Subject: Remote-controlled brush mower for steep banks

Hello,

We maintain road banks, dykes and orchard terraces. Our crews still cut the steep parts on foot with brush cutters, and we want them off the slope. Please design a remote-controlled tracked brush mower that one person runs from level ground. We expect to take 600 a year. It should be a middle-priced machine: sturdy and easy to repair, without luxury.

It must cut 550 mm wide in grass and light brush. The operator sets the cutting height from the transmitter, from 30 mm or lower up to at least 130 mm. We work on banks of up to 45 degrees: across, nose uphill and backing uphill. It should reach at least 4 km/h and answer the radio at 100 m.

It travels in small vans and passes garden gates, so keep it within 1,100 mm long, 1,050 mm wide and 650 mm high, without the transmitter, and under 170 kg. Crews are out for half a day with no mains socket nearby, though they can carry fuel.

Expect rain, wet clippings, dust and hidden stones. The blade must be enclosed on every side. A stop button on the machine, or loss of the radio signal, must stop both tracks and blade, and nothing may restart by itself. If the blade hits a stump, whatever drives it must survive.

Blade, tracks and other wearing parts must be changeable with ordinary hand tools.

Regards,
Fleet purchasing

# The design

**What the bank asks for**

Three cases size the machine: standing on 45 degrees without tipping, climbing it, and hitting a stump. At the 163 kg that the parts add up to, the slope pulls with 163 × 9.81 × sin 45° = 1,130 N. The track's cords run at 110 mm radius on the sprocket, so each sprocket needs 1,130 / 2 × 0.11 = 62 N m before rolling resistance. I estimate 77 N m on turf.

**Where a 550 mm blade fits**

A deck ahead of the tracks is easy to reach, but the tracks cover 1,007 mm of length and the deck is 566 mm wide and at least as long. Together that is at least 1,573 mm, over the limit. The deck therefore hangs between the tracks. Deck, side plates, gaps and two 148 mm tracks add up to 934 mm.

**Petrol for the blade, electricity for the tracks**

Cutting takes up to 13 N m at 3,200 rpm, or 4.4 kW. An hour on batteries would need sixteen pairs of 12 V 12 Ah lead blocks, about 120 kg. A 224 cc vertical-shaft petrol engine does the cutting instead.

Shafts from that engine to the tracks would need clutches and would have to follow a deck that moves 130 mm. Two gearmotors steer by speed difference alone. I choose 24 V because the motors draw 39 A each at their rating; at 12 V that doubles. A belt-driven 1,500 W generator charges two batteries in series. At full output and an estimated 80% efficiency it takes 5.6 N m, and leaves the blade about 7.4 of the engine's 13 N m.

**Engine on the deck, deck on four arms**

An engine fixed to the frame would need a blade drive that stretches with cutting height. Mounted on the deck, its crankshaft carries the blade directly. The price is a 45 kg deck to lift.

A deck on one pair of arms would tilt by the arms' 35 degrees. Four equal arms, with pivots 319 mm apart front to rear, keep it level. A cross tube joins the front cranks, and M10 tie rods turn the rear ones. The 50 mm actuator stroke takes the cut from 150 to 20 mm.

On level ground the worst lift is at the top: 441 N × 234 mm / 86 mm = 1,200 N. Backing up a steep bank with the deck at its lowest, it is 441 × 235 / 72 = 1,440 N. Each of the two actuators gives 1,500 N, so either can just lift the bare deck; clippings on such a bank need both. The actuators' self-locking screws hold the deck without current.

**Track drive and the plate behind it**

Eleven teeth at 63 mm pitch and 120 rpm give 5 km/h. Each gearmotor is rated at 60 N m and peaks at 120, with a spring-applied brake. At peak, the key bears on the ductile iron hub with 12,000 N / (2.5 × 26 mm) = 185 MPa.

Peak track pull is 120 / 0.11 = 1,090 N, acting 90 mm outside the side plate. Driving forward, it puts about 60 N m into the plate. A bare strip 108 mm wide and 3 mm thick would see 60,000 / 162 = 370 MPa, far over the yield of S235. A 26 mm deep channel stands behind each gear case, with a 6 mm seat under its bolts, and is tied to the rear box.

Wheels are 176 mm across and rollers 144 mm, each on two sealed 6204 bearings. One roller a side would leave the track spans of 390 mm, in which it could bow and run off across a bank; two leave 260. The rear wheel hangs 134 mm behind the side plate's foot, so a third gusset and beam web stand there, opposite the stay inside. The idler slides 25 mm forward for wear and 55 mm back to free the track.

**Blade, stumps and stones**

The blade is 5 mm wear steel of 450 HB, with tips at 92 m/s. Two M6 class 4.6 bolts at 39 mm radius drive it: 2 × 4.8 kN × 0.039 m = 374 N m. Friction at the centre washer raises the slipping torque to an estimated 530 N m, below the crankshaft's estimated 920.

A 3 mm steel skirt closes the sides and rear. Rubber curtains cover the front and the gap under the rear.

**Processes for 600 a year**

Press tools for dozens of sheet parts would not pay back. Frame and deck are S235, and box, lid and hood DC01, laser cut and bent at an inside radius equal to the thickness. Tabs locate the main sheets for welding. Powder coating follows before assembly.

Wheels and sprockets have ribs or teeth that would waste bar, so they are sand cast with 2 degrees of draft and 2 mm of stock on the turned faces. Pins, hubs, spacers and pulleys are turned.

Engine, generator, gearmotors, actuators, tracks, bearings, radio and electrical devices are bought, except the control board.

**Controls in a wet steel box**

The rear box holds batteries, motor driver, control board and breakers. Filtered fans move air from right to left, and four drains empty the floor. Steel would screen the aerial, so it stands outside the front wall.

Leads leave through grommets and are tied to shelves on the side plates. Two 18 mm conduits then hang in loops of 470 and 430 mm to the deck. At the lowest cut their ends are 355 and 235 mm apart, so neither pulls tight.

The stop button drops a self-holding relay. That opens the drive contactor, lets the brakes in and cuts the lift and engine relays; with the engine relay, the flywheel brake falls in. A second contact grounds the ignition. Driving again needs the reset button.

**Building and repairing it**

The frame is welded and coated, then the box is filled. Wheels, gearmotors and lift follow. The deck comes from below; engine and generator go in from above. Belt, blade and tracks follow, then lid and hood.

The blade comes off with three bolts from below. The belt is changed through a guarded hatch. Blade, adapter, guard and generator cover come off first, and the generator slides forward. Running the idler back frees a track.

**Check against the request**

- Cut width 550 mm: met. Brush on a steep climb can ask for 13 N m where the blade has only 7.4, so it needs a slower climb or a stronger engine; which one is to be tested.
- Height 30 to 130 mm: met at rest, 20 to 150. The stepped blade straightens at speed, so the tips run an estimated 9 mm higher. That leaves 1 mm at the low end, which is to be tested.
- 45 degrees across: met for tipping. With the mass centre estimated at 279 mm high, the track's middle gives atan(393 / 279) = 55 degrees.
- 45 degrees backing uphill: met for tipping, at atan(402 / 279) = 55 degrees. The 77 N m exceeds the motors' rating but not their peak. At that torque the motors draw 78 × 77 / 60 = 100 A against 55 from the generator, so such a climb lasts an estimated seven minutes; this is to be tested, once the motors' heating at 28% over their rating is worked out.
- 45 degrees nose uphill: met for tipping, at atan(377 / 279) = 53 degrees with the deck raised. On a track of 32 links the rear wheels would stand 152 mm further forward, and the mower would tip at atan(244 / 288) = 40 degrees. The track of 36 links wraps 59 degrees of the sprocket instead of 84, less than two teeth's pitch, so whether it jumps at peak pull is to be tested.
- Grip and engine oil supply at 45 degrees: to be tested. Grip takes a friction coefficient of tan 45° = 1. The engine's maker must approve the tilt, or another engine is needed.
- 4 km/h: met, 5.
- Size: met. Length is about 1,035 mm with the idlers fully forward, width 934, height 583 over the stop guard.
- Under 170 kg: expected, but not yet shown. The parts add up to about 163. That leaves 7 for cables, paint, fuel and oil, so the first machine must be weighed.
- Half a day without mains: to be tested, since it depends on how much is steep climbing.
- Radio at 100 m: to be tested. The body hides the aerial in many directions; if range falls short, it must move above the lid.
- Machine stop and no restart after it: met by the circuit. The track brakes' torque isn't specified yet; on 45 degrees they must hold 62 N m at each sprocket. There is no blade clutch, so the blade runs down with the engine. An estimated 0.06 kg m² turns at 335 rad/s, and to stop it in 3 seconds takes 0.06 × 335 / 3 = 6.7 N m. The engine's spring-applied flywheel brake gives 8, and falls in when its relay drops. The stopping time is to be tested before release.
- Stop on lost signal: to be tested. The receiver has a fail-safe, but the circuit doesn't yet show it dropping the self-holding relay. It must, so that nothing restarts when the signal returns.
- Blade enclosed: met. At rest, the front curtain ends 3 mm below the cutting edges and the skirt 6 mm. Front corners cut away to clear humps would end 8 mm above the edges, so they reach down to the skirt's lower edge, though they catch more on humps. Stone throwing is to be tested.
- Stump strike: to be tested against the estimated slipping torque. There the crankshaft key bears on the adapter with 42,400 N / (3 × 41 mm) = 345 MPa, near C45's yield, so that joint must be worked out first.
- Weather: to be tested.
- Hand-tool service: met for blade and tracks. For the belt it is to be tested, since the blade adapter must come off its keyed shaft, and for the wheel bearings, which are pressed in.
- Middle price: not costed.

Two further points stay open. The deck has no skids or float, so it can scalp humps; skids must be added. A 500 N side load on a fully extended idler brings the frame gusset to an estimated 223 MPa, close to the 235 MPa yield and too high for repeated loads on its welds. The 6 mm gusset must be thickened; this then needs a load test, and so do the overhung rear wheels.

design.py (build123d, millimetres) builds the pieces and their assembly, and ends with product, the parts list, where each made piece names the folder of its shop programs. Its other words: bodies: what moves as one, the first standing still; joins: how the copies of a body hold; joints: a tree, each at 0 in the pose drawn; stops: copies that meet at the end of a range; loops: pins that close a linkage; couples: gears, screws, belts and cables; rolls: how it runs on the floor; cables: drawn only; order: each copy with the way it comes from, and how far; show: about six seconds of the product at work; along: threaded on before the wire is fixed; yearly: how many are made in a year; spec: the ratings, loads, sizes and flows of such a product; drives: what moves each axis; tools: tool points with their payload. Part 1 of 4:

FILE: design.py
"""Radio-controlled tracked brush mower: 550 mm cut, petrol engine, 24 V track drives, powered deck lift."""

import functools
import math

from build123d import *


# The mower faces -y. Pairs of sizes are (y, z) unless said otherwise; a third number is a corner radius.
SIDES = (-1, 1)  # right, left
CLEAR = {3: 3.4, 4: 4.5, 5: 5.5, 6: 6.6, 8: 9, 10: 11, 12: 13}  # ISO 273 medium, but fine for M12
PITCH = {3: 0.5, 4: 0.7, 5: 0.8, 6: 1, 8: 1.25, 10: 1.5, 12: 1.75, 14: 2, 22: 1}
CLINCH = {4: (5.4, 7.9, 2), 5: (6.4, 8.7, 2), 6: (8.7, 11, 4)}  # self-clinching nuts: hole, body, height
FLANGE_HEAD = {6: (10, 14, 6), 8: (13, 18, 8), 10: (15, 22, 9), 12: (16, 26, 11)}  # DIN 6921: flats, flange, height
CUT_PLAY = 0.2  # of a pin or tab in a laser-cut hole
RUN_PLAY = 0.05  # off a turned shaft
EDGE_BREAK = 0.3  # of every laser-cut edge: the flat blank is brushed on both faces, or tumbled; it isn't drawn
COVER_T, SKIN, PLATE, BEAM_T, LUG_T, CRANK_T = 1.5, 2, 3, 4, 6, 8  # sheets; each is bent at an inside radius of its thickness

# Body
BODY_X, FRONT, REAR, TOP = 303, -465, 465, 580
INNER_X = BODY_X - PLATE
HOOD_REAR, HOOD_BROW, HOOD_NOSE, HOOD_R = (-79, TOP), (-291, 562), (FRONT, 441), 750
HOOD_FOOT, HOOD_LIP, HOOD_RETURN = 310, 17, 22
COVER_X = INNER_X - 1  # hood, cheeks and lid go in with 1 of play a side; the hood's bolts draw its cheeks out
PANEL_TOP, PANEL_LOW = (359, TOP), (REAR, 486)
SIDE_LOW = 148
SIDE_OUTLINE = [(*PANEL_TOP, 5), HOOD_REAR, (*HOOD_BROW, HOOD_R), (*HOOD_NOSE, 4), (FRONT, 285, 30), (-264, 285, 50),
                (-264, SIDE_LOW, 5), (283, SIDE_LOW, 5), (283, 185, 20), (338, 215, 15), (338, 242, 15), (REAR, 331, 15), (*PANEL_LOW, 10)]
WINDOWS = [[(262, 549, 6), (108, 549, 22), (141, 489, 14), (273, 422, 24)],
           [(40, 549, 14), (-93, 549, 22), (-93, 459, 10), (-15, 454, 195), (55, 402, 8), (87, 452, 8)],
           [(-93, 417, 10), (-10, 404, 160), (60, 338, 4), (-76, 338, 6), (-80, 355, 8), (-93, 358, 8)],
           [(-134, 503, 10), (-166, 507, 16), (-177, 536, 10), (-305, 502, 600), (-436, 429, 12), (-436, 376, 14),
            (-408, 371, 14), (-400, 338, 14), (-122, 338, 9), (-134, 366, 30)]]
LIP_WIDE, LIP_DEEP, LIP_ENDS = 18, 25, (-76, 286)  # the angle along the top of each side plate
ROPE_NOTCH_Y, ROPE_NOTCH = -10, 12
SIGHT_HOLE, SIGHT_HOLE_D = (-392, 308), 18
FAN, FAN_SIZE, FAN_DEEP, FAN_SCREWS = (382, 428), 80, 25, 71.5
FILTER_T = 5
FAN_X = INNER_X - FILTER_T
ROSETTE_SLOTS, ROSETTE_IN, ROSETTE_OUT = 16, (18, 1.6), (37, 4)  # (radius on the rosette, radius of the slot's end)
HOOD_BOLTS = [(-109, 564), (-261, 530), (-401, 467), (-453, 414), (-453, 331)]
CHEEK_DEEP = 24
HOOD_PINS, HOOD_PIN = [(-170, 553), (-425, 448)], (6, 10)  # the hood rests on them while its bolts are out; diameter and length
TAB = 18
RAIL_X, RAIL_TOP, RAIL_LOW, RAIL_ENDS, RAIL_TABS = 274, 338, 290, (-398, 96), (-110, 74)
POST_ENDS, POST_LOW, POST_TOP, KNEE_REACH, STAY_Y, STAY_REACH = (RAIL_ENDS[1], 204), 152, 348, 80, 278, (10, 68)
SEAT_REACH = (-40, 32)  # of the plate behind the gear case's bolts, down and up from the output
RIB_DEEP, RIB_KNEE = 12, 254  # inside each gusset; it widens above the deck
FRONT_MEMBER_Y, FRONT_MEMBER_LOW, FRONT_TAB_Y, FRONT_TAB_Z = -440, 300, -419, 318
REAR_MEMBER_Y, REAR_MEMBER_LOW, REAR_MEMBER_FOOT, REAR_TAB_Z = 335, 250, 28, 276
BOX_FRONT, BOX_REAR, BOX_FLOOR, BOX_WALLS, BOX_TAB_Y, BOX_TAB_Z = 290, REAR - COVER_T, 344, (574, 478), 430, 542
DRAIN_D, DRAINS = 8, [(s * 288, y) for s in SIDES for y in (303, 450)]  # (x, y)
LEDGE_W, SEAL_W, SEAL_T, SEAL_SQUEEZED = 14, 12, 4, 2.8  # under each end of the lid
LID_LIPS, LID_SCREW_X, LID_SCREW_Z = (554, 456), (-268, 0, 268), (564, 467)
GROMMET_X, GROMMET_Z, GROMMET_HOLE = 274, 520, 40
# What passes each grommet: (x outward, z, diameter)
WAYS = {"deck": (0, 6.5, 18), "motor": (0, -10.5, 13), "lift": (-12, -3.5, 7), "lamp": (12, -3.5, 7)}
TIES, TIE_W, TIE_T = [(277, GROMMET_Z, 17), (108, 501, 13.5)], 4.8, 1.4  # y, z and radius of the bundle where it is tied down
SHELF_W, SHELF_SLOT_X = 18, 18  # the shelves under those ties
CLIP_Y, LAMP_PLUG_Y, FRONT_CLIP, CLIP_OUT, LAMP_PLUG_L = (-225, -345), -135, (235, 398), 14, 36  # the lamps' leads in the hood; FRONT_CLIP is (x, z)
LAMP_X, LAMP_Z, LAMP_D, LAMP_FOOT_Y = 157, 370, 80, -451
# Vents in plan, (x, y, corner radius); those at the side stand on both sides
SIDE_VENTS = [[(255, -132, 4), (111, -225, 4), (111, -271, 4), (255, -200, 4)],
              [(203, -259, 4), (101, -311, 4), (101, -356, 4), (203, -304, 4)],
              [(172, -361, 4), (85, -401, 4), (85, -445, 4), (172, -399, 4)]]
MIDDLE_VENTS = [(59, -236, -277), (48, -324, -364), (36, -407, -443)]  # half width, from, to
MESH_T, SIDE_MESH, MIDDLE_MESH = 0.6, (74, 270, -102, -453), (-71, 71, -206, -453)  # x from, to, y from, to
MESH_CELL, MESH_HOLE = (9, 7), (5.4, 4.2)  # diamonds, across and along

# Running gear; 11 teeth at a pitch of 63 give 5 km/h at 120 rpm
TRACK_X, TRACK_W, LINKS = 393, 148, 36
BAND_T, CORD, TREAD_H, HORN_H = 12, 8, 14, 30
REAR_WHEEL, ROLLERS, IDLER, SPROCKET = (417, 114), [(157, 98), (-102, 98)], (-362, 114), (150, 302)  # a new track lies taut round these
WHEEL_R = IDLER[1] - BAND_T - TREAD_H
ROLLER_R = ROLLERS[0][1] - BAND_T - TREAD_H
RIM_W, RIM_T, RIM_EDGE, WEB_T, RIB_T, RIBS, HUB_D, HUB_L = 26, 7, 1, 5, 5, 6, 62, 46
DRAFT, CAST_STOCK = 2, 2
BEARING_BORE, BEARING_D, BEARING_W, BEARING_SPLIT = 20, 47, 14, (28.6, 29.2)  # 6204-2RS
BEARING_SEAT, BEARING_FLOAT = BEARING_D - 0.02, 0.1  # N7, since the outer ring turns; the seat is deeper than the ring
WHEEL_BORE, COLLAR_D, AXLE_THREAD = 40, 26, 26
TEETH, ROOT_R, TIP_R, TOOTH_W = 11, 102, 111, (26, 16)
SPROCKET_RIM_W, SPROCKET_RIM_R, SPROCKET_WEB, SPROCKET_HUB_D, SPROCKET_HUB_L = 20, 88, 8, 44, 36
KIDNEY_R, KIDNEY_W, KIDNEY_ARC, KIDNEY_AT = 58, 34, 38, 95
BEAM_TOP, BEAM_HALF, BEAM_ENDS, BEAM_TOP_ENDS, BEAM_R = 160, 44, (-405, 464), (-363, 427), 36  # the nose is long enough to hold the idler's slot
BEAM_SPAN = 2 * (BEAM_HALF - BEAM_T)
WHEEL_PACK = BEAM_SPAN - 0.8  # over a wheel's spacers: it slides into the coated beam, and its bolts draw the beam shut on it
SPACER_L, SPACER_EDGE, AXLE_END = (WHEEL_PACK - HUB_L) / 2, 0.6, WHEEL_PACK / 2 - 0.2
BEAM_WEB_Y, BEAM_WEB_LOW = (48, -212, STAY_Y), 90
WHEEL_SLOT_W, WHEEL_SLOTS = 36, [(302, 552), (83, 229), (-176, -30), (-500, -222)]
GUSSET_Y = (48, -247, STAY_Y)  # a rib stands opposite each of the first two, and the stay opposite the last
GUSSET_OUTLINE = [(0, 0), (66, 0), (66, 8, 3), (12, 42, 20), (12, 172, 6), (0, 172)]  # out from the side plate, up from the beam
TENSION_TRAVEL, TENSION_LUG_Y, TENSION_OUT, TENSION_REACH, TENSION_HIGH, TENSION_ROD = 55, -258, 17, 29, 34, 120
TENSION_HEEL, TENSION_LEG = -18, 26  # from the axle
TENSION_SPARE = 25  # of travel ahead of a new track's setting, for stretch and wear
MOTOR_OFFSET, MOTOR_D, MOTOR_L, BRAKE_L, MOTOR_FLANGE_D, MOTOR_FLANGE_T = 85, 100, 92, 28, 116, 9
GEAR_CASE_T, GEAR_BOLTS = 42, [(u, v) for u in (-24, 22) for v in (-32, 32)]  # up and across from the output
MOTOR_SOCKET, SOCKET_DEEP = 50, 8  # in from the motor's flange
SHAFT_D, SHAFT_KEY = 20, (6, 6, 32, 2.8)  # DIN 6885 key: width, height, length, depth in the hub

# Deck lift; the deck stands at the top. The actuators' stroke turns the cranks 35 degrees, and lowers the cut from 150 to 20
FRONT_PIVOT, REAR_PIVOT = (-347, 317), (-28, 317)
ROD_ARM, BAR_ARM = (5, 86), (-46, 115)  # from a pivot
DECK_ARM = (234, -20)
CRANK_X, BAR_D, BAR_WALL = 250, 22, 3
PIN_D, PIN_HEAD, CLIP_PLAY, SIDE_PLAY, WASHER_T = 14, (22, 4), 0.8, 0.7, 2.5
E_CLIP = {14: (10, 20, 1.2), 10: (8, 16, 1)}  # DIN 6799, by shaft: groove, outside, thickness
BUSH_D, BUSH_L, BUSH_FLANGE, CRANK_HUB_D, CRANK_SPIGOT_D, CRANK_HUB_L = 16, 30, (22, 1), 30, 24, 32
CRANK_HUB_X = RAIL_X - WASHER_T - SIDE_PLAY
ACTUATOR_X, ACTUATOR_PIN, STROKE, ACTUATOR_ROD_D = 283, (-143, 372), 50, 20
LUG_SHOULDER, LUG_THREAD, LUG_HEAD = (8, 20), (6, 11), (13, 5.5)  # ISO 7379: diameters and lengths
ACTUATOR_FORK, LIFT_FORCE = LUG_SHOULDER[1] - 0.5, 1500
EAR_X, EAR_T, WAIST_R = 296, 5, 55
BAR_END = EAR_X + EAR_T / 2  # flush with the ear, so that it passes between the side plates
ROD_PIN_HEAD = (17, 6)  # flats and height
ROD_PIN_THREAD, ROD_PIN_RELIEF, ROD_WASHER = (8, 13), (6.2, 2), (8.4, 16, 1.6)  # diameters and lengths
FORK_A, FORK_SLOT, FORK_DEEP, FORK_L, ROD_D = 20, 10, 40, 60, 10  # DIN 71752 G10 x 40
ROD_NUT = (16, 8.4)  # ISO 4032 M10: flats, height

# Deck
CUT_D, CUT_Z, BLADE_Y = 550, 150, -55
DECK_R, DECK_TOP, DECK_FRONT, DECK_LIP, SKIRT_LOW = CUT_D / 2 + 8, 248, -394, 32, 144
DECK_REAR, DECK_WING, DECK_WAIST = 292, 236, (266, 50, 80)  # the waist clears the motor posts: x, from y, at y
CURTAIN_T, CURTAIN_LOW, CURTAIN_BOLT_Z, CURTAIN_BOLTS, CURTAIN_PITCH, CURTAIN_FLAPS, SLIT = 4, CUT_Z - 3, 229, 11, 50, 8, 4
REAR_CURTAIN_ANGLE, REAR_CURTAIN_LOW, REAR_BOLT_Z, REAR_BOLT_ANGLES = 58, SKIRT_LOW - 12, 200, range(-54, 55, 18)  # the nuts stand above the wings of the running blade
REAR_CURTAIN_TOP, SLIT_TOPS = REAR_BOLT_Z + 14, (CURTAIN_BOLT_Z - 16, REAR_BOLT_Z - 16)
REAR_SLIT_ANGLES = [(a + b) / 2 for a, b in zip(REAR_BOLT_ANGLES, REAR_BOLT_ANGLES[1:])]
HANGER_PLAY = 1
HANGER_X = CRANK_X + CRANK_T / 2 + HANGER_PLAY + LUG_T / 2
BRIDGE_X, BRIDGE_ENDS, BRIDGE_TOP = 122, (-185, 286), 290
BRACE_X, BRACE_ROOT, BRACE_TIP = DECK_R - PLATE, 32, 14  # the bridge's front wall runs out to the skirt: its reach and its heights
SKIRT_TAB_ANGLES, SKIRT_TAB_Y, HANGER_TAB_Y, BRIDGE_TAB_Y = (-50, -17, 17, 50), (-330, -90), (-110, 190), (-120, 100)  # in the deck's top
ENGINE_PILOT, WELD_NUT_PILOT = 108, (10.5, 0.9)  # holes in the bridge; the nut's collar is DIN 929's
ENGINE_PCD, ENGINE_BOLT_ANGLES = 203, (30, 150, 270)
CRANKSHAFT_D, CRANK_SHOULDER, CRANK_END, CRANK_KEY = 25, 282, 208, (8, 7, 63, 3.3)
GENERATOR_Y, GENERATOR_D, GENERATOR_H, GENERATOR_BOLTS = 200, 130, 130, [(x, y) for x in (-82, 82) for y in (-35, 35)]
GENERATOR_SHAFT_D, GENERATOR_KEY = 17, (5, 5, 18, 2.3)
GENERATOR_TRAVEL = 15  # each way: forward to fit the belt, back to take it up
PULLEY_D, PULLEY_W, GROOVE = (94, 74), 22, (9.7, 11)  # engine's and generator's; SPZ groove to ISO 4183: width, depth
GROOVE_ANGLE = (38, 34)  # ISO 4183: the narrower one up to a datum diameter of 80
BELT_Z = CRANK_SHOULDER - PULLEY_W / 2
BELT_HATCH, GUARD_TAIL, GUARD_LOBE = [(0, BLADE_Y, 58), (0, 172, 44)], (0, 160, 62), 20  # (x, y, radius)
GUARD_BOLTS = [(0, -128), *((s * x, y) for x, y in ((70, 30), (62, 130)) for s in SIDES)]
BLADE_T, BLADE_W, BLADE_RISE, BLADE_STEP, EDGE_L, EDGE_W, EDGE_ANGLE = 5, 64, 16, (100, 150), 105, 9, 30
WING_X, WING_BEND, WING_L, WING_ANGLE = (185, 262), 9, 32, 30  # turned up behind each edge
SHEAR_BOLT = 6  # two of class 4.6 let the blade slip at about 530 N m, with the washer's friction; the crankshaft bears 920
ADAPTER_D, ADAPTER_FLANGE, ADAPTER_SPIGOT, ADAPTER_RELIEF, ADAPTER_KEYED, BLADE_BOLT_X = 46, (100, 12), (40, 4), 34, 50, 39
ADAPTER_Z = CUT_Z + BLADE_RISE + BLADE_T
ADAPTER_L = CRANK_SHOULDER - PULLEY_W - ADAPTER_Z
BLADE_WASHER = (52, 8)  # it bridges the blade's bore under the centre bolt
COVER_HALF, COVER_TOP, COVER_ENDS, COVER_FOOT, COVER_BOLT_Y = 137, 478, (134, 280), 28, (144, 266)
P_CLIP, P_CLIP_OUT, P_CLIP_T = (-122, 146), 17, 1.5  # its screw's (x, y) in the cover's top, and the conduit's way from there
THROTTLE, THROTTLE_SCREWS = (205, 432), (-22, 22)
REGULATOR, REGULATOR_SCREWS, REGULATOR_SOCKET = (207, 428), (-32, 32), 10  # inside the cover's left wall
TRANSMITTER_AT, TRANSMITTER_W, TRANSMITTER_H, TRANSMITTER_T = (-12, 198), 182, 146, 46  # at (x, y)
GIMBAL_X, GIMBAL_Z, GIMBAL_D = 51, 94, 52
GRIP_Z, TOP_TOGGLES, TOGGLE_AT = (16, 25, 34, 43), [(s * 62, 2) for s in SIDES], (55, 130)  # (x, y) on top, (x, z) on the face

# Inside the box
FLOOR, BOX_Y = BOX_FLOOR + SKIN, (BOX_FRONT + BOX_REAR) / 2
PAD, SIDE_PAD, PAD_SQUEEZED = (180, 60, 9), (80, 60, 3), (6, 2)  # only the strap's pads press; with it off, the batteries lift out freely
BATTERY, BATTERY_X, STRAP_W, STRAP_FOOT = (98, 151, 95), (100, 198), PAD[1], 26
DRIVER_X, DRIVER_SCREWS = -220, [(x, y) for x in (-40, 40) for y in (-63, 63)]
BOARD_X, BOARD, BOARD_LIFT, BOARD_SCREWS = -114, (100, 140, 1.6), 10, [(s * x, y) for s in SIDES for x, y in ((45, -65), (32, -10), (45, 65))]
BOARD_PLUGS = {"supply": (41, -50), "contactor": (43, -35), "stop": (43, -19), "engine": (43, 0),
               "left fan": (43, 17), "left lamp": (43, 29), "left lift": (41, 46),
               "right lift": (-41, 46), "right lamp": (-43, 28), "right fan": (-43, 15), "driver": (-43, -13.25), "receiver": (-18, -63), "panel": (16, -63)}
DIN_X, DIN_L, DIN_SCREWS, DIN_UNIT = -19, 162, (-70, 70), 18
DRIVE_BREAKER_Y, CHARGE_BREAKER_Y, STARTER_BREAKER_Y, CONTROL_BREAKER_Y, PLUS_Y, MINUS_Y = 312, 336, 355, 374, 413, 441
RECEIVER = (-130, 505)  # (x, z)
# The antenna stands out of the box's front wall into the open bay, on an RP-SMA bulkhead socket (1/4-36 UNS)
ANTENNA, ANTENNA_D, ANTENNA_L, ANTENNA_BORE = (-230, 540), 10, 50, 5  # at (x, z)
SMA_D, SMA_PITCH, SMA_FLAT, SMA_BARREL, SMA_HEX, SMA_TAIL = 6.35, 25.4 / 36, 2.7, 11, (8, 2), (4, 10)  # the flat is measured from the axis
SMA_PLAY = 0.2  # a side, in the wall's D-shaped hole
# On the box's front wall
CONTACTOR, CONTACTOR_SCREWS = (DIN_X, 512), (-36, 36)  # (x, z)
# On the sloping panel, across the mower
STOP_X, BUTTON_X, MAIN_X, ROCKER_X, METER_X, PANEL_HOLE = -205, (-110, -40), 35, 140, 215, 22.3
ROCKER_HOLE, METER_HOLE = (13, 19.2), (45.4, 26.4)


# ---------------------------------------------------------------- Geometry

def plus(a, b):
    return a[0] + b[0], a[1] + b[1]


def polar(r, degrees):
    return r * math.cos(math.radians(degrees)), r * math.sin(math.radians(degrees))


def blend(before, corner, after, r):
    """Start, middle, end and centre of the arc that rounds a corner."""
    p = Vector(*corner[:2])
    a, b = (Vector(*before[:2]) - p).normalized(), (Vector(*after[:2]) - p).normalized()
    half, inward = math.acos(a.dot(b)) / 2, (a + b).normalized()
    centre = p + inward * (r / math.sin(half))
    return p + a * (r / math.tan(half)), centre - inward * r, p + b * (r / math.tan(half)), centre


def outline(corners):
    """A face through corners (u, v) or (u, v, radius)."""
    if sum(a[0] * b[1] - b[0] * a[1] for a, b in zip(corners, corners[1:] + corners[:1])) < 0:
        corners = corners[::-1]
    runs = [blend(corners[i - 1], c, corners[(i + 1) % len(corners)], c[2])[:3] if len(c) > 2 else (Vector(*c),) for i, c in enumerate(corners)]
    edges = []
    for run, following in zip(runs, runs[1:] + runs[:1]):
        if len(run) == 3:
            edges.append(Edge.make_three_point_arc(*run))
        if (following[0] - run[-1]).length > 1e-6:
            edges.append(Edge.make_line(run[-1], following[0]))
    return Face(Wire(edges))


def beside(path, t):
    """The corners of a path that runs t to the left of this one."""
    points = [Vector(*p[:2]) for p in path]
    ways = [(b - a).normalized() for a, b in zip(points, points[1:])]
    return [tuple(p + Vector(-a.Y - b.Y, a.X + b.X) * (t / (1 + a.dot(b))))[:2] for p, a, b in zip(points, ways[:1] + ways, ways + ways[-1:])]


def folded(path, t, r=None):
    """The section of a sheet that lies to the left of path, bent at inside radius r; a third number is the radius of the path itself."""
    near, far = list(path), beside(path, t)
    for k, (a, b, c) in enumerate(zip(path, path[1:], path[2:]), 1):
        turn = (b[0] - a[0]) * (c[1] - b[1]) - (b[1] - a[1]) * (c[0] - b[0])
        radius = b[2] if len(b) > 2 else (r or t) + t * (turn > 0)
        near[k], far[k] = (*b[:2], radius), (*far[k], radius - math.copysign(t, turn))
    return outline(near + far[::-1])


def tangents(wheels):
    """The straight runs (from, to, outward normal) of a belt round wheels (u, v, r), listed anticlockwise."""
    runs = []
    for (u0, v0, r0), (u1, v1, r1) in zip(wheels, wheels[1:] + wheels[:1]):
        angle = math.atan2(v1 - v0, u1 - u0) - math.acos((r0 - r1) / math.hypot(u1 - u0, v1 - v0))
        n = Vector(math.cos(angle), math.sin(angle))
        runs.append((Vector(u0, v0) + n * r0, Vector(u1, v1) + n * r1, n))
    return runs


def hull(wheels, grow=0):
    """The face inside a belt round wheels (u, v, r), listed anticlockwise."""
    runs, edges = tangents([(u, v, r + grow) for u, v, r in wheels]), []
    for (a, b, n), following in zip(runs, runs[1:] + runs[:1]):
        edges += [Edge.make_line(a, b), Edge.make_tangent_arc(b, Vector(-n.Y, n.X), following[0])]
    return Face(Wire(edges))


def waisted(wheels, r):
    """As hull, but hollowed at radius r between the last wheel and the first."""
    (*a, ra), (*b, rb), runs = wheels[-1], wheels[0], tangents(wheels)[:-1]
    span = math.dist(a, b)
    angle = math.atan2(b[1] - a[1], b[0] - a[0]) - math.acos(((ra + r) ** 2 + span ** 2 - (rb + r) ** 2) / (2 * (ra + r) * span))
    centre = Vector(*a) + Vector(math.cos(angle), math.sin(angle)) * (ra + r)
    start, end = (centre + (Vector(*p) - centre).normalized() * r for p in (a, b))
    edges = []
    for (p, q, n), following in zip(runs, [run[0] for run in runs[1:]] + [start]):
        edges += [Edge.make_line(p, q), Edge.make_tangent_arc(q, Vector(-n.Y, n.X), following)]
    for p in (end, runs[0][0]):
        edges.append(Edge.make_tangent_arc(edges[-1] @ 1, edges[-1] % 1, p))
    return Face(Wire(edges))


def across(x):
    """The plane at x in which (y, z) are drawn."""
    return Plane.YZ.offset(x)


def lengthwise(y):
    """The plane at y in which (x, z) are drawn; it faces the front."""
    return Plane.XZ.offset(-y)


def spun(profile):
    """A half section through (r, z), to revolve about z."""
    return Plane.XZ * outline(profile)


def block(x0, x1, y0, y1, r=0):
    return outline([(x, y, r) if r else (x, y) for x, y in ((x0, y0), (x1, y0), (x1, y1), (x0, y1))])


def discs(d, points=((0, 0),)):
    return [Face(Wire.make_circle(d / 2, Plane((*p, 0)))) for p in points]


def on(plane, faces):
    return [plane * face for face in faces]


def level(z):
    return Plane.XY.offset(z)


def hexagon(flats):
    return outline([polar(flats / math.sqrt(3), 60 * k) for k in range(6)])


def keyway(d, key):
    return block(0, d / 2 + key[3], -key[0] / 2, key[0] / 2)


def sma_section(play=0):
    """The barrel of the antenna's socket, with the flat that keeps it from turning."""
    return (discs(SMA_D + 2 * play)[0] & block(-SMA_D, SMA_D, -SMA_D, SMA_FLAT + play)).face()


HOOD_CENTRE = blend(HOOD_REAR, HOOD_BROW, HOOD_NOSE, HOOD_R)[3]
VENTS = [[(s * x, y, r) for x, y, r in vent] for s in SIDES for vent in SIDE_VENTS]
VENTS += [[(-x, a, 9), (x, a, 9), (x, b, 9), (-x, b, 9)] for x, a, b in MIDDLE_VENTS]
FAN_POINTS = [plus(FAN, (a * FAN_SCREWS / 2, b * FAN_SCREWS / 2)) for a in SIDES for b in SIDES]
AXLES = (REAR_WHEEL, *ROLLERS, IDLER)
LOOP = [(*SPROCKET, ROOT_R), (*IDLER, WHEEL_R), (*REAR_WHEEL, WHEEL_R)]
PIVOTS = (FRONT_PIVOT, REAR_PIVOT)
DECK_PINS = [plus(p, DECK_ARM) for p in PIVOTS]
ROD_PINS = [plus(p, ROD_ARM) for p in PIVOTS]
ACTUATOR_L = math.dist(ACTUATOR_PIN, ROD_PINS[0])
TIE_ROD_L = REAR_PIVOT[0] - FRONT_PIVOT[0] - 2 * (FORK_DEEP + 2)
CURTAIN_X = [(k - (CURTAIN_BOLTS - 1) / 2) * CURTAIN_PITCH for k in range(CURTAIN_BOLTS)]
ENGINE_BOLTS = [polar(ENGINE_PCD / 2, a) for a in ENGINE_BOLT_ANGLES]
COVER_BOLTS = [(s * (COVER_HALF + COVER_FOOT - 11), y) for s in SIDES for y in COVER_BOLT_Y]
STRAP_MID, STRAP_HALF, STRAP_TOP = sum(BATTERY_X) / 2, BATTERY[0] + PAD_SQUEEZED[1] + SKIN, BATTERY[2] + PAD_SQUEEZED[0] + SKIN
STRAP_BOLTS = [(STRAP_MID + s * (STRAP_HALF + STRAP_FOOT - 10), BOX_Y) for s in SIDES]
DRIVER_POINTS = [plus((DRIVER_X, BOX_Y), p) for p in DRIVER_SCREWS]
BOARD_POINTS = [plus((BOARD_X, BOX_Y), p) for p in BOARD_SCREWS]
DIN_POINTS = [(DIN_X, BOX_Y + y) for y in DIN_SCREWS]
PANEL = Plane((0, (PANEL_TOP[0] + PANEL_LOW[0]) / 2, (PANEL_TOP[1] + PANEL_LOW[1]) / 2), x_dir=(1, 0, 0),
              z_dir=(0, PANEL_TOP[1] - PANEL_LOW[1], PANEL_LOW[0] - PANEL_TOP[0]))
ROUND_SWITCH_X = (STOP_X, *BUTTON_X, MAIN_X)
SHAFT_SHOULDER = TRACK_X - SPROCKET_HUB_L / 2 - BODY_X


def hood_angle(y):
    return math.asin((HOOD_CENTRE.X - y) / HOOD_R)


def hood_plane(angle, r):
    """The plane that touches the hood's curve at that angle from the vertical; its y runs up the hood."""
    n = Vector(0, -math.sin(angle), math.cos(angle))
    return Plane(Vector(0, HOOD_CENTRE.X, HOOD_CENTRE.Y) + n * r, x_dir=(1, 0, 0), z_dir=n)


def mesh_rows():
    """(angle, first x, count) of each row of diamonds behind each vent."""
    rows, step = [], MESH_CELL[1] / 2 / HOOD_R
    for vent in VENTS:
        corners = [(x, hood_angle(y)) for x, y, _ in vent]
        for row in range(math.ceil(min(a for _, a in corners) / step), math.floor(max(a for _, a in corners) / step) + 1):
            angle, shift = row * step, row % 2 / 2
            xs = [x0 + (x1 - x0) * (angle - a0) / (a1 - a0) for (x0, a0),
                  (x1, a1) in zip(corners, corners[1:] + corners[:1]) if (a0 - angle) * (a1 - angle) < 0]
            first, last = math.ceil((min(xs) - 1) / MESH_CELL[0] - shift), math.floor((max(xs) + 1) / MESH_CELL[0] - shift)
            if last >= first:
                rows.append((angle, (first + shift) * MESH_CELL[0], last - first + 1))
    return rows


def track_places(phase):
    """A place on the track's inner face for each link: x across, y along the travel, z outward. Phase 0 is the sprocket's top."""
    runs, legs = tangents(LOOP), []
    for k, (u, v, r) in enumerate(LOOP):
        start, (a, b, n) = math.atan2(runs[k - 1][2].Y, runs[k - 1][2].X), runs[k]
        legs += [((math.atan2(n.Y, n.X) - start) % math.tau * (r + CORD), (u, v, r, start)), ((b - a).length, runs[k])]
    total, top = sum(length for length, _ in legs), (math.pi / 2 - legs[0][1][3]) * (ROOT_R + CORD)
    places = []
    for link in range(LINKS):
        s = (top + (link + phase) * total / LINKS) % total
        for length, leg in legs:
            if s <= length:
                break
            s -= length
        if len(leg) == 4:
            n = Vector(math.cos(leg[3] + s / (leg[2] + CORD)), math.sin(leg[3] + s / (leg[2] + CORD)))
            p = Vector(*leg[:2]) + n * leg[2]
        else:
            p, n = leg[0] + (leg[1] - leg[0]) * (s / length), leg[2]
        places.append(Plane((0, p.X, p.Y), x_dir=(-1, 0, 0), z_dir=(0, n.X, n.Y)).location)
    return places


# ---------------------------------------------------------------- Frame

def tab_slot(y, z, t, upright):
    a, b = (t + CUT_PLAY) / 2, (TAB + CUT_PLAY) / 2
    return block(y - a, y + a, z - b, z + b) if upright else block(y - b, y + b, z - a, z + a)


def make_side_plate():
    face, motor = across(-PLATE / 2), plus(SPROCKET, (0, MOTOR_OFFSET))
    slots = [tab_slot(y, RAIL_TOP - PLATE / 2, PLATE, False) for y in (*RAIL_TABS, FRONT_TAB_Y)]
    slots += [tab_slot(FRONT_MEMBER_Y + PLATE / 2, FRONT_TAB_Z, PLATE, True), tab_slot(REAR_MEMBER_Y - SKIN / 2, REAR_TAB_Z, SKIN, True),
              tab_slot(BOX_FRONT + SKIN / 2, BOX_TAB_Z, SKIN, True), tab_slot(BOX_TAB_Y, BOX_FLOOR + SKIN / 2, SKIN, False)]
    rosette = [hull([(*plus(FAN, polar(r, (k + 0.5) * 360 / ROSETTE_SLOTS)), end) for r, end in (ROSETTE_IN, ROSETTE_OUT)]) for k in range(ROSETTE_SLOTS)]
    holes = [*discs(CLEAR[6], HOOD_BOLTS), *discs(PIN_D + CUT_PLAY, PIVOTS), *discs(SIGHT_HOLE_D, [SIGHT_HOLE]), *discs(MOTOR_D + 2, [motor]),
             *discs(CLEAR[8], [plus(SPROCKET, (v, u)) for u, v in GEAR_BOLTS]), *discs(CLEAR[4], [FAN, *FAN_POINTS])]
    with BuildPart() as plate:
        extrude(face * outline(SIDE_OUTLINE), PLATE)
        extrude(on(face, [*map(outline, WINDOWS), *slots, *rosette, *holes]), PLATE, mode=Mode.SUBTRACT)
    return plate.part


def top_rail(s):
    """The side plate's inner face lies at x = 0."""
    with BuildPart() as angle:
        extrude(lengthwise(LIP_ENDS[1]) * folded([(0, TOP), (-LIP_WIDE, TOP), (-LIP_WIDE, TOP - LIP_DEEP)], PLATE), LIP_ENDS[1] - LIP_ENDS[0])
        if s > 0:  # a notch for the starter rope
            extrude(across(-LIP_WIDE) * block(ROPE_NOTCH_Y - ROPE_NOTCH / 2, ROPE_NOTCH_Y + ROPE_NOTCH / 2, TOP - 18, TOP + 10, 5),
                    2 * PLATE + 2, mode=Mode.SUBTRACT)
        else:
            mirror(about=Plane.YZ, mode=Mode.REPLACE)
    return angle.part


def make_right_top_rail():
    return top_rail(-1)


def make_left_top_rail():
    return top_rail(1)


def rail(s):
    """Carries the pivot pins, and makes a closed tube with the side plate, whose outer face lies at x = 0."""
    web = RAIL_X - BODY_X
    with BuildPart() as channel:
        extrude(lengthwise(RAIL_ENDS[1]) * folded([(-PLATE, RAIL_TOP), (web, RAIL_TOP), (web, RAIL_LOW), (-PLATE, RAIL_LOW)], PLATE), RAIL_ENDS[1] - RAIL_ENDS[0])
        extrude(on(level(RAIL_TOP - PLATE), [block(-PLATE, 0, y - TAB / 2, y + TAB / 2) for y in RAIL_TABS]), PLATE)
        extrude(on(across(web), discs(PIN_D + CUT_PLAY, PIVOTS)), PLATE, mode=Mode.SUBTRACT)
        if s < 0:
            mirror(about=Plane.YZ, mode=Mode.REPLACE)
    return channel.part


def make_right_rail():
    return rail(-1)


def make_left_rail():
    return rail(1)


def make_motor_post():
    """A channel behind each gear case, which takes the track's pull and the beam's moment; it lies on the side plate at x = 0."""
    (front, rear), deep = POST_ENDS, RAIL_X - INNER_X
    front, rear = front - SPROCKET[0], rear - SPROCKET[0]
    holes = [*discs(MOTOR_D + 2, [(0, SPROCKET[1] + MOTOR_OFFSET)]), *discs(CLEAR[8], [(v, SPROCKET[1] + u) for u, v in GEAR_BOLTS])]
    with BuildPart() as channel:
        extrude(level(POST_LOW) * folded([(deep, front), (0, front), (0, rear), (deep, rear)], PLATE), POST_TOP - POST_LOW)
        extrude(on(across(-PLATE), holes), PLATE, mode=Mode.SUBTRACT)
    return channel.part


def make_motor_seat():
    """Spreads the gear case's bolts over the post's web; the origin is on the output axis, and x points up."""
    half = (POST_ENDS[1] - POST_ENDS[0]) / 2 - 2 * PLATE - 2
    with BuildPart() as seat:
        extrude(block(*SEAT_REACH, -half, half, 5), LUG_T)
        extrude(discs(CLEAR[8], GEAR_BOLTS), LUG_T, mode=Mode.SUBTRACT)
    return seat.part


def make_rib():
    """Stands inside the side plate opposite a gusset, and leads its moment into the rail; it meets the plate at x = 0."""
    deep = RAIL_X - INNER_X
    with BuildPart() as rib:
        extrude(lengthwise(LUG_T / 2) * outline([(0, POST_LOW), (0, RAIL_LOW), (deep, RAIL_LOW), (deep, RAIL_LOW - 6, 5),
                                                 (-RIB_DEEP, RIB_KNEE, 20), (-RIB_DEEP, POST_LOW, 3)]), LUG_T)
    return rib.part


def make_knee():
    """Ties the motor post's top to the box; it meets the side plate at x = 0."""
    start, deep = POST_ENDS[1] - PLATE, RAIL_X - INNER_X
    with BuildPart() as knee:
        extrude(level(-PLATE / 2) * outline([(0, start), (0, BOX_FRONT), (-KNEE_REACH, BOX_FRONT), (-KNEE_REACH, BOX_FRONT - 12, 5),
                                             (deep, start + PLATE), (deep, start)]), PLATE)
    return knee.part


def make_stay():
    """Stands under the knee, and holds the side plate's foot; it meets the plate at x = 0."""
    low, top = STAY_REACH
    with BuildPart() as stay:
        extrude(lengthwise(PLATE / 2) * outline([(0, POST_LOW), (0, POST_TOP), (-top, POST_TOP), (-top, POST_TOP - 12, 5), (-low, POST_LOW, 3)]), PLATE)
    return stay.part


def tab(y, z, t, upright):
    return block(y - t / 2, y + t / 2, z - TAB / 2, z + TAB / 2) if upright else block(y - TAB / 2, y + TAB / 2, z - t / 2, z + t / 2)


def make_front_member():
    tabs = [tab(FRONT_TAB_Y, RAIL_TOP - PLATE / 2, PLATE, False), tab(FRONT_MEMBER_Y + PLATE / 2, FRONT_TAB_Z, PLATE, True)]
    with BuildPart() as member:
        extrude(across(-INNER_X) * folded([(RAIL_ENDS[0], RAIL_TOP), (FRONT_MEMBER_Y, RAIL_TOP), (FRONT_MEMBER_Y, FRONT_MEMBER_LOW)], PLATE), 2 * INNER_X)
        extrude(on(across(-BODY_X), tabs), 2 * BODY_X)
    return member.part


def make_front_closer():
    """Closes the front member to a tube."""
    path = [(FRONT_MEMBER_Y + PLATE, FRONT_MEMBER_LOW), (RAIL_ENDS[0], RAIL_LOW), (RAIL_ENDS[0], RAIL_TOP - PLATE)]
    with BuildPart() as closer:
        extrude(across(-INNER_X) * folded(path, SKIN), 2 * INNER_X)
    return closer.part


def make_rear_member():
    path = [(REAR_MEMBER_Y - REAR_MEMBER_FOOT, REAR_MEMBER_LOW), (REAR_MEMBER_Y, REAR_MEMBER_LOW), (REAR_MEMBER_Y, BOX_FLOOR)]
    with BuildPart() as member:
        extrude(across(-INNER_X) * folded(path, SKIN), 2 * INNER_X)
        extrude(across(-BODY_X) * tab(REAR_MEMBER_Y - SKIN / 2, REAR_TAB_Z, SKIN, True), 2 * BODY_X)
    return member.part


def make_box():
    tabs = [tab(BOX_FRONT + SKIN / 2, BOX_TAB_Z, SKIN, True), tab(BOX_TAB_Y, BOX_FLOOR + SKIN / 2, SKIN, False)]
    front_holes = [*discs(CLINCH[5][0], [(x, LID_SCREW_Z[0]) for x in LID_SCREW_X]), *discs(GROMMET_HOLE, [(s * GROMMET_X, GROMMET_Z) for s in SIDES])]
    front_holes += discs(CLEAR[5], [plus(CONTACTOR, (x, 0)) for x in CONTACTOR_SCREWS])
    front_holes.append(Pos(*ANTENNA) * sma_section(SMA_PLAY))
    floor_holes = [*discs(CLINCH[6][0], STRAP_BOLTS), *discs(CLINCH[4][0], DRIVER_POINTS + DIN_POINTS), *discs(4.2, BOARD_POINTS),
                   *discs(DRAIN_D, DRAINS)]
    with BuildPart() as box:
        extrude(across(-INNER_X) * folded([(BOX_FRONT, BOX_WALLS[0]), (BOX_FRONT, BOX_FLOOR), (BOX_REAR, BOX_FLOOR), (BOX_REAR, BOX_WALLS[1])], SKIN),
                2 * INNER_X)
        extrude(on(across(-BODY_X), tabs), 2 * BODY_X)
        extrude(on(lengthwise(BOX_FRONT + SKIN), front_holes), SKIN, mode=Mode.SUBTRACT)
        extrude(on(lengthwise(BOX_REAR), discs(CLINCH[5][0], [(x, LID_SCREW_Z[1]) for x in LID_SCREW_X])), SKIN, mode=Mode.SUBTRACT)
        extrude(on(level(BOX_FLOOR), floor_holes), SKIN, mode=Mode.SUBTRACT)
    return box.part


def make_lid():
    front = BOX_FRONT - COVER_T
    cutouts = [block(x - w / 2, x + w / 2, -h / 2, h / 2) for x, (w, h) in ((ROCKER_X, ROCKER_HOLE), (METER_X, METER_HOLE))]
    with BuildPart() as lid:
        extrude(across(-COVER_X) * folded([(REAR, LID_LIPS[1]), PANEL_LOW, PANEL_TOP, (front, TOP), (front, LID_LIPS[0])], COVER_T), 2 * COVER_X)
        for y, z in zip((BOX_FRONT, REAR), LID_SCREW_Z):
            extrude(on(lengthwise(y), discs(CLEAR[5], [(x, z) for x in LID_SCREW_X])), COVER_T, mode=Mode.SUBTRACT)
        extrude(on(PANEL, [*discs(PANEL_HOLE, [(x, 0) for x in ROUND_SWITCH_X]), *cutouts]), -COVER_T, mode=Mode.SUBTRACT)
    return lid.part


def under_lid(depth):
    """A path that runs so far under the lid's outside, from over the box's rear wall to its front wall."""
    start = Vector(*PANEL_LOW) + (Vector(*PANEL_TOP) - Vector(*PANEL_LOW)).normalized() * 2
    return beside([(start.X, start.Y), PANEL_TOP, (BOX_FRONT + SKIN, TOP)], depth)


def make_lid_ledge():
    """Carries the seal under each end of the lid."""
    with BuildPart() as ledge:
        extrude(across(-LEDGE_W / 2) * folded(under_lid(COVER_T + SEAL_SQUEEZED), COVER_T), LEDGE_W)
    return ledge.part


def make_lid_seal():
    """At its free thickness."""
    with BuildPart() as seal:
        extrude(across(-SEAL_W / 2) * folded(under_lid(COVER_T + SEAL_SQUEEZED - SEAL_T), SEAL_T, 2 * COVER_T), SEAL_W)
    return seal.part


def make_cable_shelf():
    """A tie goes round the cables and through its slots, and takes their pull; the origin is on its top, under the cables."""
    end, half, slot = INNER_X - GROMMET_X, SHELF_W / 2, TIE_W / 2 + 0.6
    with BuildPart() as shelf:
        extrude(level(-PLATE) * outline([(end, -half), (end, half), (-end, half, 3), (-end, -half, 3)]), PLATE)
        extrude([level(-PLATE) * block(s * SHELF_SLOT_X - PLATE / 2, s * SHELF_SLOT_X + PLATE / 2, -slot, slot) for s in SIDES], PLATE, mode=Mode.SUBTRACT)
    return shelf.part

def make_hood():
    path = [(HOOD_REAR[0], TOP - HOOD_LIP), HOOD_REAR, (*HOOD_BROW, HOOD_R), HOOD_NOSE, (FRONT, HOOD_FOOT), (FRONT + HOOD_RETURN, HOOD_FOOT)]
    with BuildPart() as hood:
        extrude(across(-COVER_X) * folded(path, COVER_T), 2 * COVER_X)
        for vent in VENTS:
            middle = sum(hood_angle(y) for _, y, _ in vent) / len(vent)
            opening = outline([(x, HOOD_R * math.sin(middle - hood_angle(y)), r) for x, y, r in vent])
            extrude(hood_plane(middle, HOOD_R + 1) * opening, -10, mode=Mode.SUBTRACT)
        extrude(on(lengthwise(FRONT + COVER_T), discs(LAMP_D + 2, [(s * LAMP_X, LAMP_Z) for s in SIDES])), COVER_T, mode=Mode.SUBTRACT)
        extrude(on(level(HOOD_FOOT), discs(CLEAR[6], [(s * LAMP_X, LAMP_FOOT_Y) for s in SIDES])), COVER_T, mode=Mode.SUBTRACT)
    return hood.part


def make_hood_cheek():
    """A curved strip under each edge of the hood, with a clinch nut for each bolt and a flared notch for each pin."""
    start = Vector(*HOOD_REAR) + (Vector(*HOOD_BROW) - Vector(*HOOD_REAR)).normalized() * 8
    path = [(start.X, start.Y), HOOD_BROW, HOOD_NOSE, (FRONT, HOOD_FOOT + 6)]
    a, b = beside(path, COVER_T), beside(path, CHEEK_DEEP)
    r = HOOD_PIN[0] / 2
    notches = [hull([(y, z - CUT_PLAY, r + CUT_PLAY), (y, z - CHEEK_DEEP, r + 4)]) for y, z in HOOD_PINS]
    with BuildPart() as cheek:
        extrude(across(-PLATE / 2) * outline([a[0], (*a[1], HOOD_R - COVER_T), (*a[2], 6), a[3], (*b[3], 3),
                                              (*b[2], 6), (*b[1], HOOD_R - CHEEK_DEEP - 30), (*b[0], 3)]), PLATE)
        extrude(on(across(-PLATE / 2), discs(CLINCH[6][0], HOOD_BOLTS) + notches), PLATE, mode=Mode.SUBTRACT)
    return cheek.part


@functools.cache
def mesh_strip(x0, x1, y0, y1):
    """Lies under the hood's skin."""
    r, first, last = HOOD_R - COVER_T, hood_angle(y0), hood_angle(y1)
    w, h = MESH_HOLE[0] / 2, MESH_HOLE[1] / 2
    with BuildPart() as punch:
        extrude(outline([(w, 0), (0, h), (-w, 0), (0, -h)]), -2)
    with BuildPart() as mesh:
        section = hood_plane(first, r).location * (Plane.XZ * block(x0, x1, -MESH_T, 0))
        revolve(section, Axis((0, HOOD_CENTRE.X, HOOD_CENTRE.Y), (1, 0, 0)), math.degrees(last - first))
        add([hood_plane(angle, r + 0.5).location * Pos(x + k * MESH_CELL[0], 0) * punch.solid() for angle,
             x, count in mesh_rows() if x0 < x < x1 for k in range(count)],
            clean=False, mode=Mode.SUBTRACT)
    return mesh.part


def make_left_mesh():
    return mesh_strip(*SIDE_MESH)


def make_right_mesh():
    return mirror(mesh_strip(*SIDE_MESH), about=Plane.YZ)


def make_middle_mesh():
    return mesh_strip(*MIDDLE_MESH)


def beam_flange(top):
    """The round-ended plate that carries the axles, on either side of the wheels."""
    z = IDLER[1]
    with BuildSketch() as flange:
        add(hull([(BEAM_ENDS[0] + BEAM_R, z, BEAM_R), (BEAM_ENDS[1] - BEAM_R, z, BEAM_R)]))
        add(block(*BEAM_TOP_ENDS, z, top))
        add(discs(CLEAR[12], AXLES[:3]), mode=Mode.SUBTRACT)
        add(hull([(IDLER[0] + y, z, CLEAR[12] / 2) for y in (-TENSION_SPARE, TENSION_TRAVEL)]), mode=Mode.SUBTRACT)
    return flange.face()


def track_beam(s):
    """The track's middle lies at x = 0; the top reaches in to the side plate."""
    bend, inside, shelf, foot = 2 * BEAM_T, BODY_X - TRACK_X, SIDE_OUTLINE[6][0], SIDE_OUTLINE[7][0]
    plan = [(BEAM_HALF - bend, BEAM_TOP_ENDS[0]), (BEAM_HALF - bend, BEAM_TOP_ENDS[1]), (-BEAM_HALF, BEAM_TOP_ENDS[1]), (inside, foot), (inside, shelf),
            (-BEAM_HALF, shelf - 20, 15), (-BEAM_HALF, BEAM_TOP_ENDS[0])]
    corner = folded([(BEAM_HALF, BEAM_TOP - bend - 1), (BEAM_HALF, BEAM_TOP), (BEAM_HALF - bend - 1, BEAM_TOP)], BEAM_T)
    r = WHEEL_SLOT_W / 2
    with BuildPart() as beam:
        extrude(level(BEAM_TOP - BEAM_T) * outline(plan), BEAM_T)
        extrude(lengthwise(BEAM_TOP_ENDS[1]) * corner, BEAM_TOP_ENDS[1] - BEAM_TOP_ENDS[0])
        extrude(across(BEAM_HALF - BEAM_T) * beam_flange(BEAM_TOP - bend), BEAM_T, dir=(1, 0, 0))
        extrude(on(level(BEAM_TOP - BEAM_T), [hull([(0, a + r, r), (0, b - r, r)]) for a, b in WHEEL_SLOTS]), BEAM_T, mode=Mode.SUBTRACT)
        if s < 0:
            mirror(about=Plane.YZ, mode=Mode.REPLACE)
    return beam.part


def make_right_beam():
    return track_beam(-1)


def make_left_beam():
    return track_beam(1)


def make_beam_cheek():
    with BuildPart() as cheek:
        extrude(across(-BEAM_T / 2) * beam_flange(BEAM_TOP - BEAM_T), BEAM_T, dir=(1, 0, 0))
    return cheek.part


def make_beam_web():
    """Between the beam's flange and its cheek: it keeps their span in welding, and the beam from twisting."""
    half, top, corner = BEAM_SPAN / 2, BEAM_TOP - BEAM_T, BEAM_T + 1
    side = [(half, BEAM_WEB_LOW), (half, top - corner), (half - corner, top)]
    with BuildPart() as web:
        extrude(lengthwise(PLATE / 2) * outline(side + [(-x, z) for x, z in side[::-1]]), PLATE)
    return web.part


def make_gusset():
    with BuildPart() as gusset:
        extrude(lengthwise(LUG_T / 2) * outline(GUSSET_OUTLINE), LUG_T)
    return gusset.part


def make_tension_lug():
    half = TENSION_HIGH / 2
    with BuildPart() as lug:
        extrude(lengthwise(LUG_T / 2) * outline([(0, -half), (TENSION_REACH, -half, 5), (TENSION_REACH, half, 5), (0, half)]), LUG_T)
        extrude(on(lengthwise(LUG_T / 2), discs(CLEAR[10], [(TENSION_OUT, 0)])), LUG_T, mode=Mode.SUBTRACT)
    return lug.part


def make_actuator_lug():
    """The origin is the pin."""
    foot = RAIL_TOP - ACTUATOR_PIN[1]
    with BuildPart() as lug:
        extrude(across(-LUG_T / 2) * outline([(-8, foot), (32, foot), (6, 10, 10), (-8, 10, 8)]), LUG_T)
        extrude(on(across(-LUG_T / 2), discs(LUG_SHOULDER[0] + CUT_PLAY)), LUG_T, mode=Mode.SUBTRACT)
    return lug.part


# ---------------------------------------------------------------- Running gear

def wheel_casting(r):
    """A ribbed wheel, parted at z = 0, with stock on its tread and on the hub's faces."""
    lean = math.tan(math.radians(DRAFT))
    hub, rim, web, tread = HUB_L / 2 + CAST_STOCK, RIM_W / 2, WEB_T / 2, r + CAST_STOCK
    half = [(0, hub), (HUB_D / 2 - lean * hub, hub), (HUB_D / 2, web, 3), (r - RIM_T, web, 3), (r - RIM_T + lean * rim, rim, 1.5), (tread - lean * rim, rim)]
    flank = [(RIB_T / 2 + 3, web), (RIB_T / 2, web, 2), (RIB_T / 2 - lean * rim, rim - 2, 1.5)]
    flank += [(-p[0], *p[1:]) for p in flank[::-1]]
    rib = outline(flank + [(-p[0], -p[1], *p[2:]) for p in flank])
    with BuildPart() as wheel:
        revolve(spun(half + [(tread, 0)] + [(p[0], -p[1], *p[2:]) for p in half[::-1]]), Axis.Z)
        extrude([Rot(0, 0, k * 360 / RIBS) * (across(HUB_D / 2 - 4) * rib) for k in range(RIBS)], r - RIM_T - HUB_D / 2 + 7)
    return wheel.part


def turned_wheel(r):
    end, seat, edge = HUB_L / 2, HUB_L / 2 - BEARING_W - BEARING_FLOAT, RIM_W / 2 - RIM_EDGE
    half = [(WHEEL_BORE / 2, seat), (BEARING_SEAT / 2, seat), (BEARING_SEAT / 2, end - 0.5), (BEARING_SEAT / 2 + 0.5, end), (r - end + edge, end), (r, edge)]
    with BuildPart() as wheel:
        add(wheel_casting(r))
        revolve(spun(half + [(a, -z) for a, z in half[::-1]]), Axis.Z, mode=Mode.INTERSECT)
    return wheel.part


def make_wheel():
    return turned_wheel(WHEEL_R)


def make_roller():
    return turned_wheel(ROLLER_R)


def make_axle():
    """A collar between the bearings, and an M12 thread in each end."""
    end, collar, r = AXLE_END, HUB_L / 2 - BEARING_W, BEARING_BORE / 2
    half = [(0, end - AXLE_THREAD - 9), (5.1, end - AXLE_THREAD - 6), (5.1, end - AXLE_THREAD), (6, end - AXLE_THREAD), (6, end),
            (r - 0.5, end), (r, end - 0.5), (r, collar), (COLLAR_D / 2, collar)]
    with BuildPart() as axle:
        revolve(spun(half + [(a, -z) for a, z in half[::-1]]), Axis.Z)
    return axle.part


def sleeve(bore, d, length, edge=0.3):
    a, b = bore / 2, d / 2
    with BuildPart() as ring:
        revolve(spun([(a, edge), (a + edge, 0), (b - edge, 0), (b, edge), (b, length - edge),
                      (b - edge, length), (a + edge, length), (a, length - edge)]), Axis.Z)
    return ring.part


def make_axle_spacer():
    return sleeve(BEARING_BORE + CUT_PLAY, COLLAR_D, SPACER_L, SPACER_EDGE)


def sprocket_casting():
    """Parted at z = 0, with stock on the hub's faces."""
    lean = math.tan(math.radians(DRAFT))
    hub, rim, web = SPROCKET_HUB_L / 2 + CAST_STOCK, SPROCKET_RIM_W / 2, SPROCKET_WEB / 2
    half = [(0, hub), (SPROCKET_HUB_D / 2 - lean * hub, hub), (SPROCKET_HUB_D / 2, web, 3), (SPROCKET_RIM_R, web, 3),
            (SPROCKET_RIM_R + 2, rim, 1.5), (ROOT_R - lean * rim, rim)]
    tooth = outline([(ROOT_R - 4, -TOOTH_W[0] / 2), (TIP_R, -TOOTH_W[1] / 2, 3), (TIP_R, TOOTH_W[1] / 2, 3), (ROOT_R - 4, TOOTH_W[0] / 2)])
    with BuildSketch() as kidneys:
        for k in range(3):
            SlotArc(Edge.make_circle(KIDNEY_R, start_angle=0, end_angle=KIDNEY_ARC), KIDNEY_W, rotation=KIDNEY_AT + 120 * k - KIDNEY_ARC / 2)
    with BuildPart() as sprocket:
        revolve(spun(half + [(ROOT_R, 0)] + [(p[0], -p[1], *p[2:]) for p in half[::-1]]), Axis.Z)
        extrude([Rot(0, 0, k * 360 / TEETH) * tooth for k in range(TEETH)], rim, both=True, taper=DRAFT)
        extrude(kidneys.sketch, web + 1, both=True, taper=-DRAFT, mode=Mode.SUBTRACT)
    return sprocket.part


def make_sprocket():
    end, r = SPROCKET_HUB_L / 2, SHAFT_D / 2
    with BuildPart() as sprocket:
        add(sprocket_casting())
        revolve(spun([(2 * TIP_R, end), (r + 0.5, end), (r, end - 0.5), (r, 0.5 - end), (r + 0.5, -end), (2 * TIP_R, -end)]), Axis.Z, mode=Mode.INTERSECT)
        extrude(keyway(SHAFT_D, SHAFT_KEY), end, both=True, mode=Mode.SUBTRACT)
    return sprocket.part


def make_tension_angle():
    """The origin is on the axle, at the beam's face."""
    with BuildPart() as angle:
        extrude(level(-TENSION_HIGH / 2) * folded([(TENSION_REACH, TENSION_LEG), (0, TENSION_LEG), (0, TENSION_HEEL)], BEAM_T), TENSION_HIGH)
        extrude(on(Plane.YZ, discs(CLEAR[12])), BEAM_T, mode=Mode.SUBTRACT)
        extrude(on(lengthwise(TENSION_LEG), discs(ROD_D, [(TENSION_OUT, 0)])), BEAM_T, mode=Mode.SUBTRACT)
    return angle.part


def make_track():
    """T-shaped lugs in two staggered rows outside; guide horns, pockets for the teeth, and the marks of the mould's pins inside."""
    foot = [(10, -19), (10, 15), (21, 16), (26, 29), (49, 29), (54, 16), (72, 15), (72, -14), (52, -12), (38, -15)]
    crown = [(14, -10), (14, 5), (27, 6), (32, 19), (43, 19), (47, 6), (60, 5), (60, -4), (49, -4), (38, -8)]
    with BuildPart() as lug:
        loft([level(BAND_T - 5) * outline(foot), level(BAND_T + TREAD_H) * outline(crown)], ruled=True)
    with BuildPart() as horn:
        loft([level(3) * block(RIM_W / 2 + 2, 36, -17, 17), level(-HORN_H) * block(RIM_W / 2 + 6, 27, -6, 6)], ruled=True)
    with BuildPart() as pocket:
        extrude(across(-SPROCKET_RIM_W / 2 - 1) * outline([(-21, -4), (21, -4), (13, TIP_R - ROOT_R + 1), (-13, TIP_R - ROOT_R + 1)]), SPROCKET_RIM_W + 2)
    with BuildPart() as mark:
        extrude(level(-1) * discs(9, [(46, 0)])[0], 2.5)
    turn = Rot(0, 0, 180)
    with BuildPart() as track:
        extrude(across(-TRACK_W / 2) * hull(LOOP, BAND_T), TRACK_W)
        chamfer(track.edges().filter_by(Axis.X, reverse=True), 5)
        extrude(across(-9) * hull(LOOP, BAND_T + 3), 18)
        extrude(across(-TRACK_W / 2) * hull(LOOP), TRACK_W, mode=Mode.SUBTRACT)
        add([p * pocket.part for p in track_places(0)] + [p * q * mark.part for p in track_places(0)[::2] for q in (Location(), turn)],
            clean=False, mode=Mode.SUBTRACT)
        add([p * lug.part for p in track_places(-0.1)] + [p * turn * lug.part for p in track_places(0.4)]
            + [p * q * horn.part for p in track_places(0.5) for q in (Location(), turn)], clean=False)
        extrude(block(-TRACK_W, TRACK_W, 2 * FRONT, 2 * REAR), -5, clean=False, mode=Mode.SUBTRACT)  # the lugs give where they meet the ground
    return track.part


def make_gear_case():
    """The origin is on the output axis, at the mounting face; x points up to the motor."""
    motor = (MOTOR_OFFSET, 0)
    with BuildPart() as case:
        extrude(discs(MOTOR_FLANGE_D, [motor]), MOTOR_FLANGE_T)
        chamfer(case.edges().group_by(Axis.Z)[-1], 1.5)
        extrude(hull([(0, 0, 50), (56, 0, 34)]), GEAR_CASE_T)
        fillet(case.edges().group_by(Axis.Z)[-1], 6)
        extrude(on(level(GEAR_CASE_T), discs(54)), SHAFT_SHOULDER - GEAR_CASE_T - 4)
        extrude(on(level(8), discs(25.2)), SHAFT_SHOULDER, mode=Mode.SUBTRACT)
        extrude(discs(8, GEAR_BOLTS), 18, mode=Mode.SUBTRACT)
        extrude(on(level(MOTOR_FLANGE_T), discs(9, [plus(motor, polar(45, a)) for a in (-72, 0, 72)])), -3, mode=Mode.SUBTRACT)
    return case.part


def socket(u, v, d):
    """The mouth of a keyed socket for the plug of a lead d across."""
    r = d / 2 + 3
    return outline([(u - r, v - r, 2), (u + r, v - r, 2), (u + r, v + r / 2), (u + r / 2, v + r), (u - r, v + r, 2)])


def make_drive_motor():
    with BuildPart() as motor:
        extrude(discs(MOTOR_D, [(MOTOR_OFFSET, 0)]), -MOTOR_L)
        extrude(across(MOTOR_OFFSET + MOTOR_D / 2) * socket(0, -MOTOR_SOCKET, WAYS["motor"][2]), -SOCKET_DEEP, mode=Mode.SUBTRACT)
    return motor.part


def make_motor_brake():
    r = MOTOR_D / 2
    with BuildPart() as cap:
        revolve(spun([(0, 0), (r, 0), (r, 6 - BRAKE_L, 4), (24, 6 - BRAKE_L), (22, -BRAKE_L, 2), (0, -BRAKE_L)]), Axis.Z)
    return cap.part


def key_shape(key):
    w, h, length, _ = key
    return across(0) * hull([(0, (w - length) / 2, w / 2), (0, (length - w) / 2, w / 2)])


def key_floor(d, key):
    return d / 2 + key[3] - key[1] - 0.3


def parallel_key(key):
    with BuildPart() as bar:
        extrude(key_shape(key), key[1])
    return bar.part


def make_output_shaft():
    end, r = SHAFT_SHOULDER + SPROCKET_HUB_L - 1, SHAFT_D / 2 - 0.01
    with BuildPart() as shaft:
        revolve(spun([(0, 8.2), (12.5, 8.2), (12.5, SHAFT_SHOULDER), (r, SHAFT_SHOULDER), (r, end - 0.5), (r - 0.5, end),
                      (7, end), (7, end + 21), (6, end + 22), (0, end + 22)]), Axis.Z)
        extrude(Pos(key_floor(SHAFT_D, SHAFT_KEY), 0, TRACK_X - BODY_X) * key_shape(SHAFT_KEY), 10, mode=Mode.SUBTRACT)
    return shaft.part


# ---------------------------------------------------------------- Deck lift

def bell_crank(front):
    """The origin is the pivot."""
    holes = [*discs(CRANK_SPIGOT_D + CUT_PLAY), *discs(ROD_D + CUT_PLAY, [ROD_ARM]), *discs(PIN_D + CUT_PLAY, [DECK_ARM])]
    eyes = [(0, 0, 23), (*ROD_ARM, 14)]
    with BuildPart() as crank:
        extrude(across(-CRANK_T / 2) * hull([(0, 0, 23), (*DECK_ARM, 16)]), CRANK_T)
        extrude(across(-CRANK_T / 2) * (waisted([(*BAR_ARM, 19), *eyes], WAIST_R) if front else hull(eyes)), CRANK_T)
        fillet(crank.edges().filter_by(Axis.X).sort_by_distance((0, 20, 20))[0], 15)
        extrude(on(across(-CRANK_T / 2), holes + discs(BAR_D + CUT_PLAY, [BAR_ARM] * front)), CRANK_T, mode=Mode.SUBTRACT)
    return crank.part


def make_front_crank():
    return bell_crank(True)


def make_rear_crank():
    return bell_crank(False)
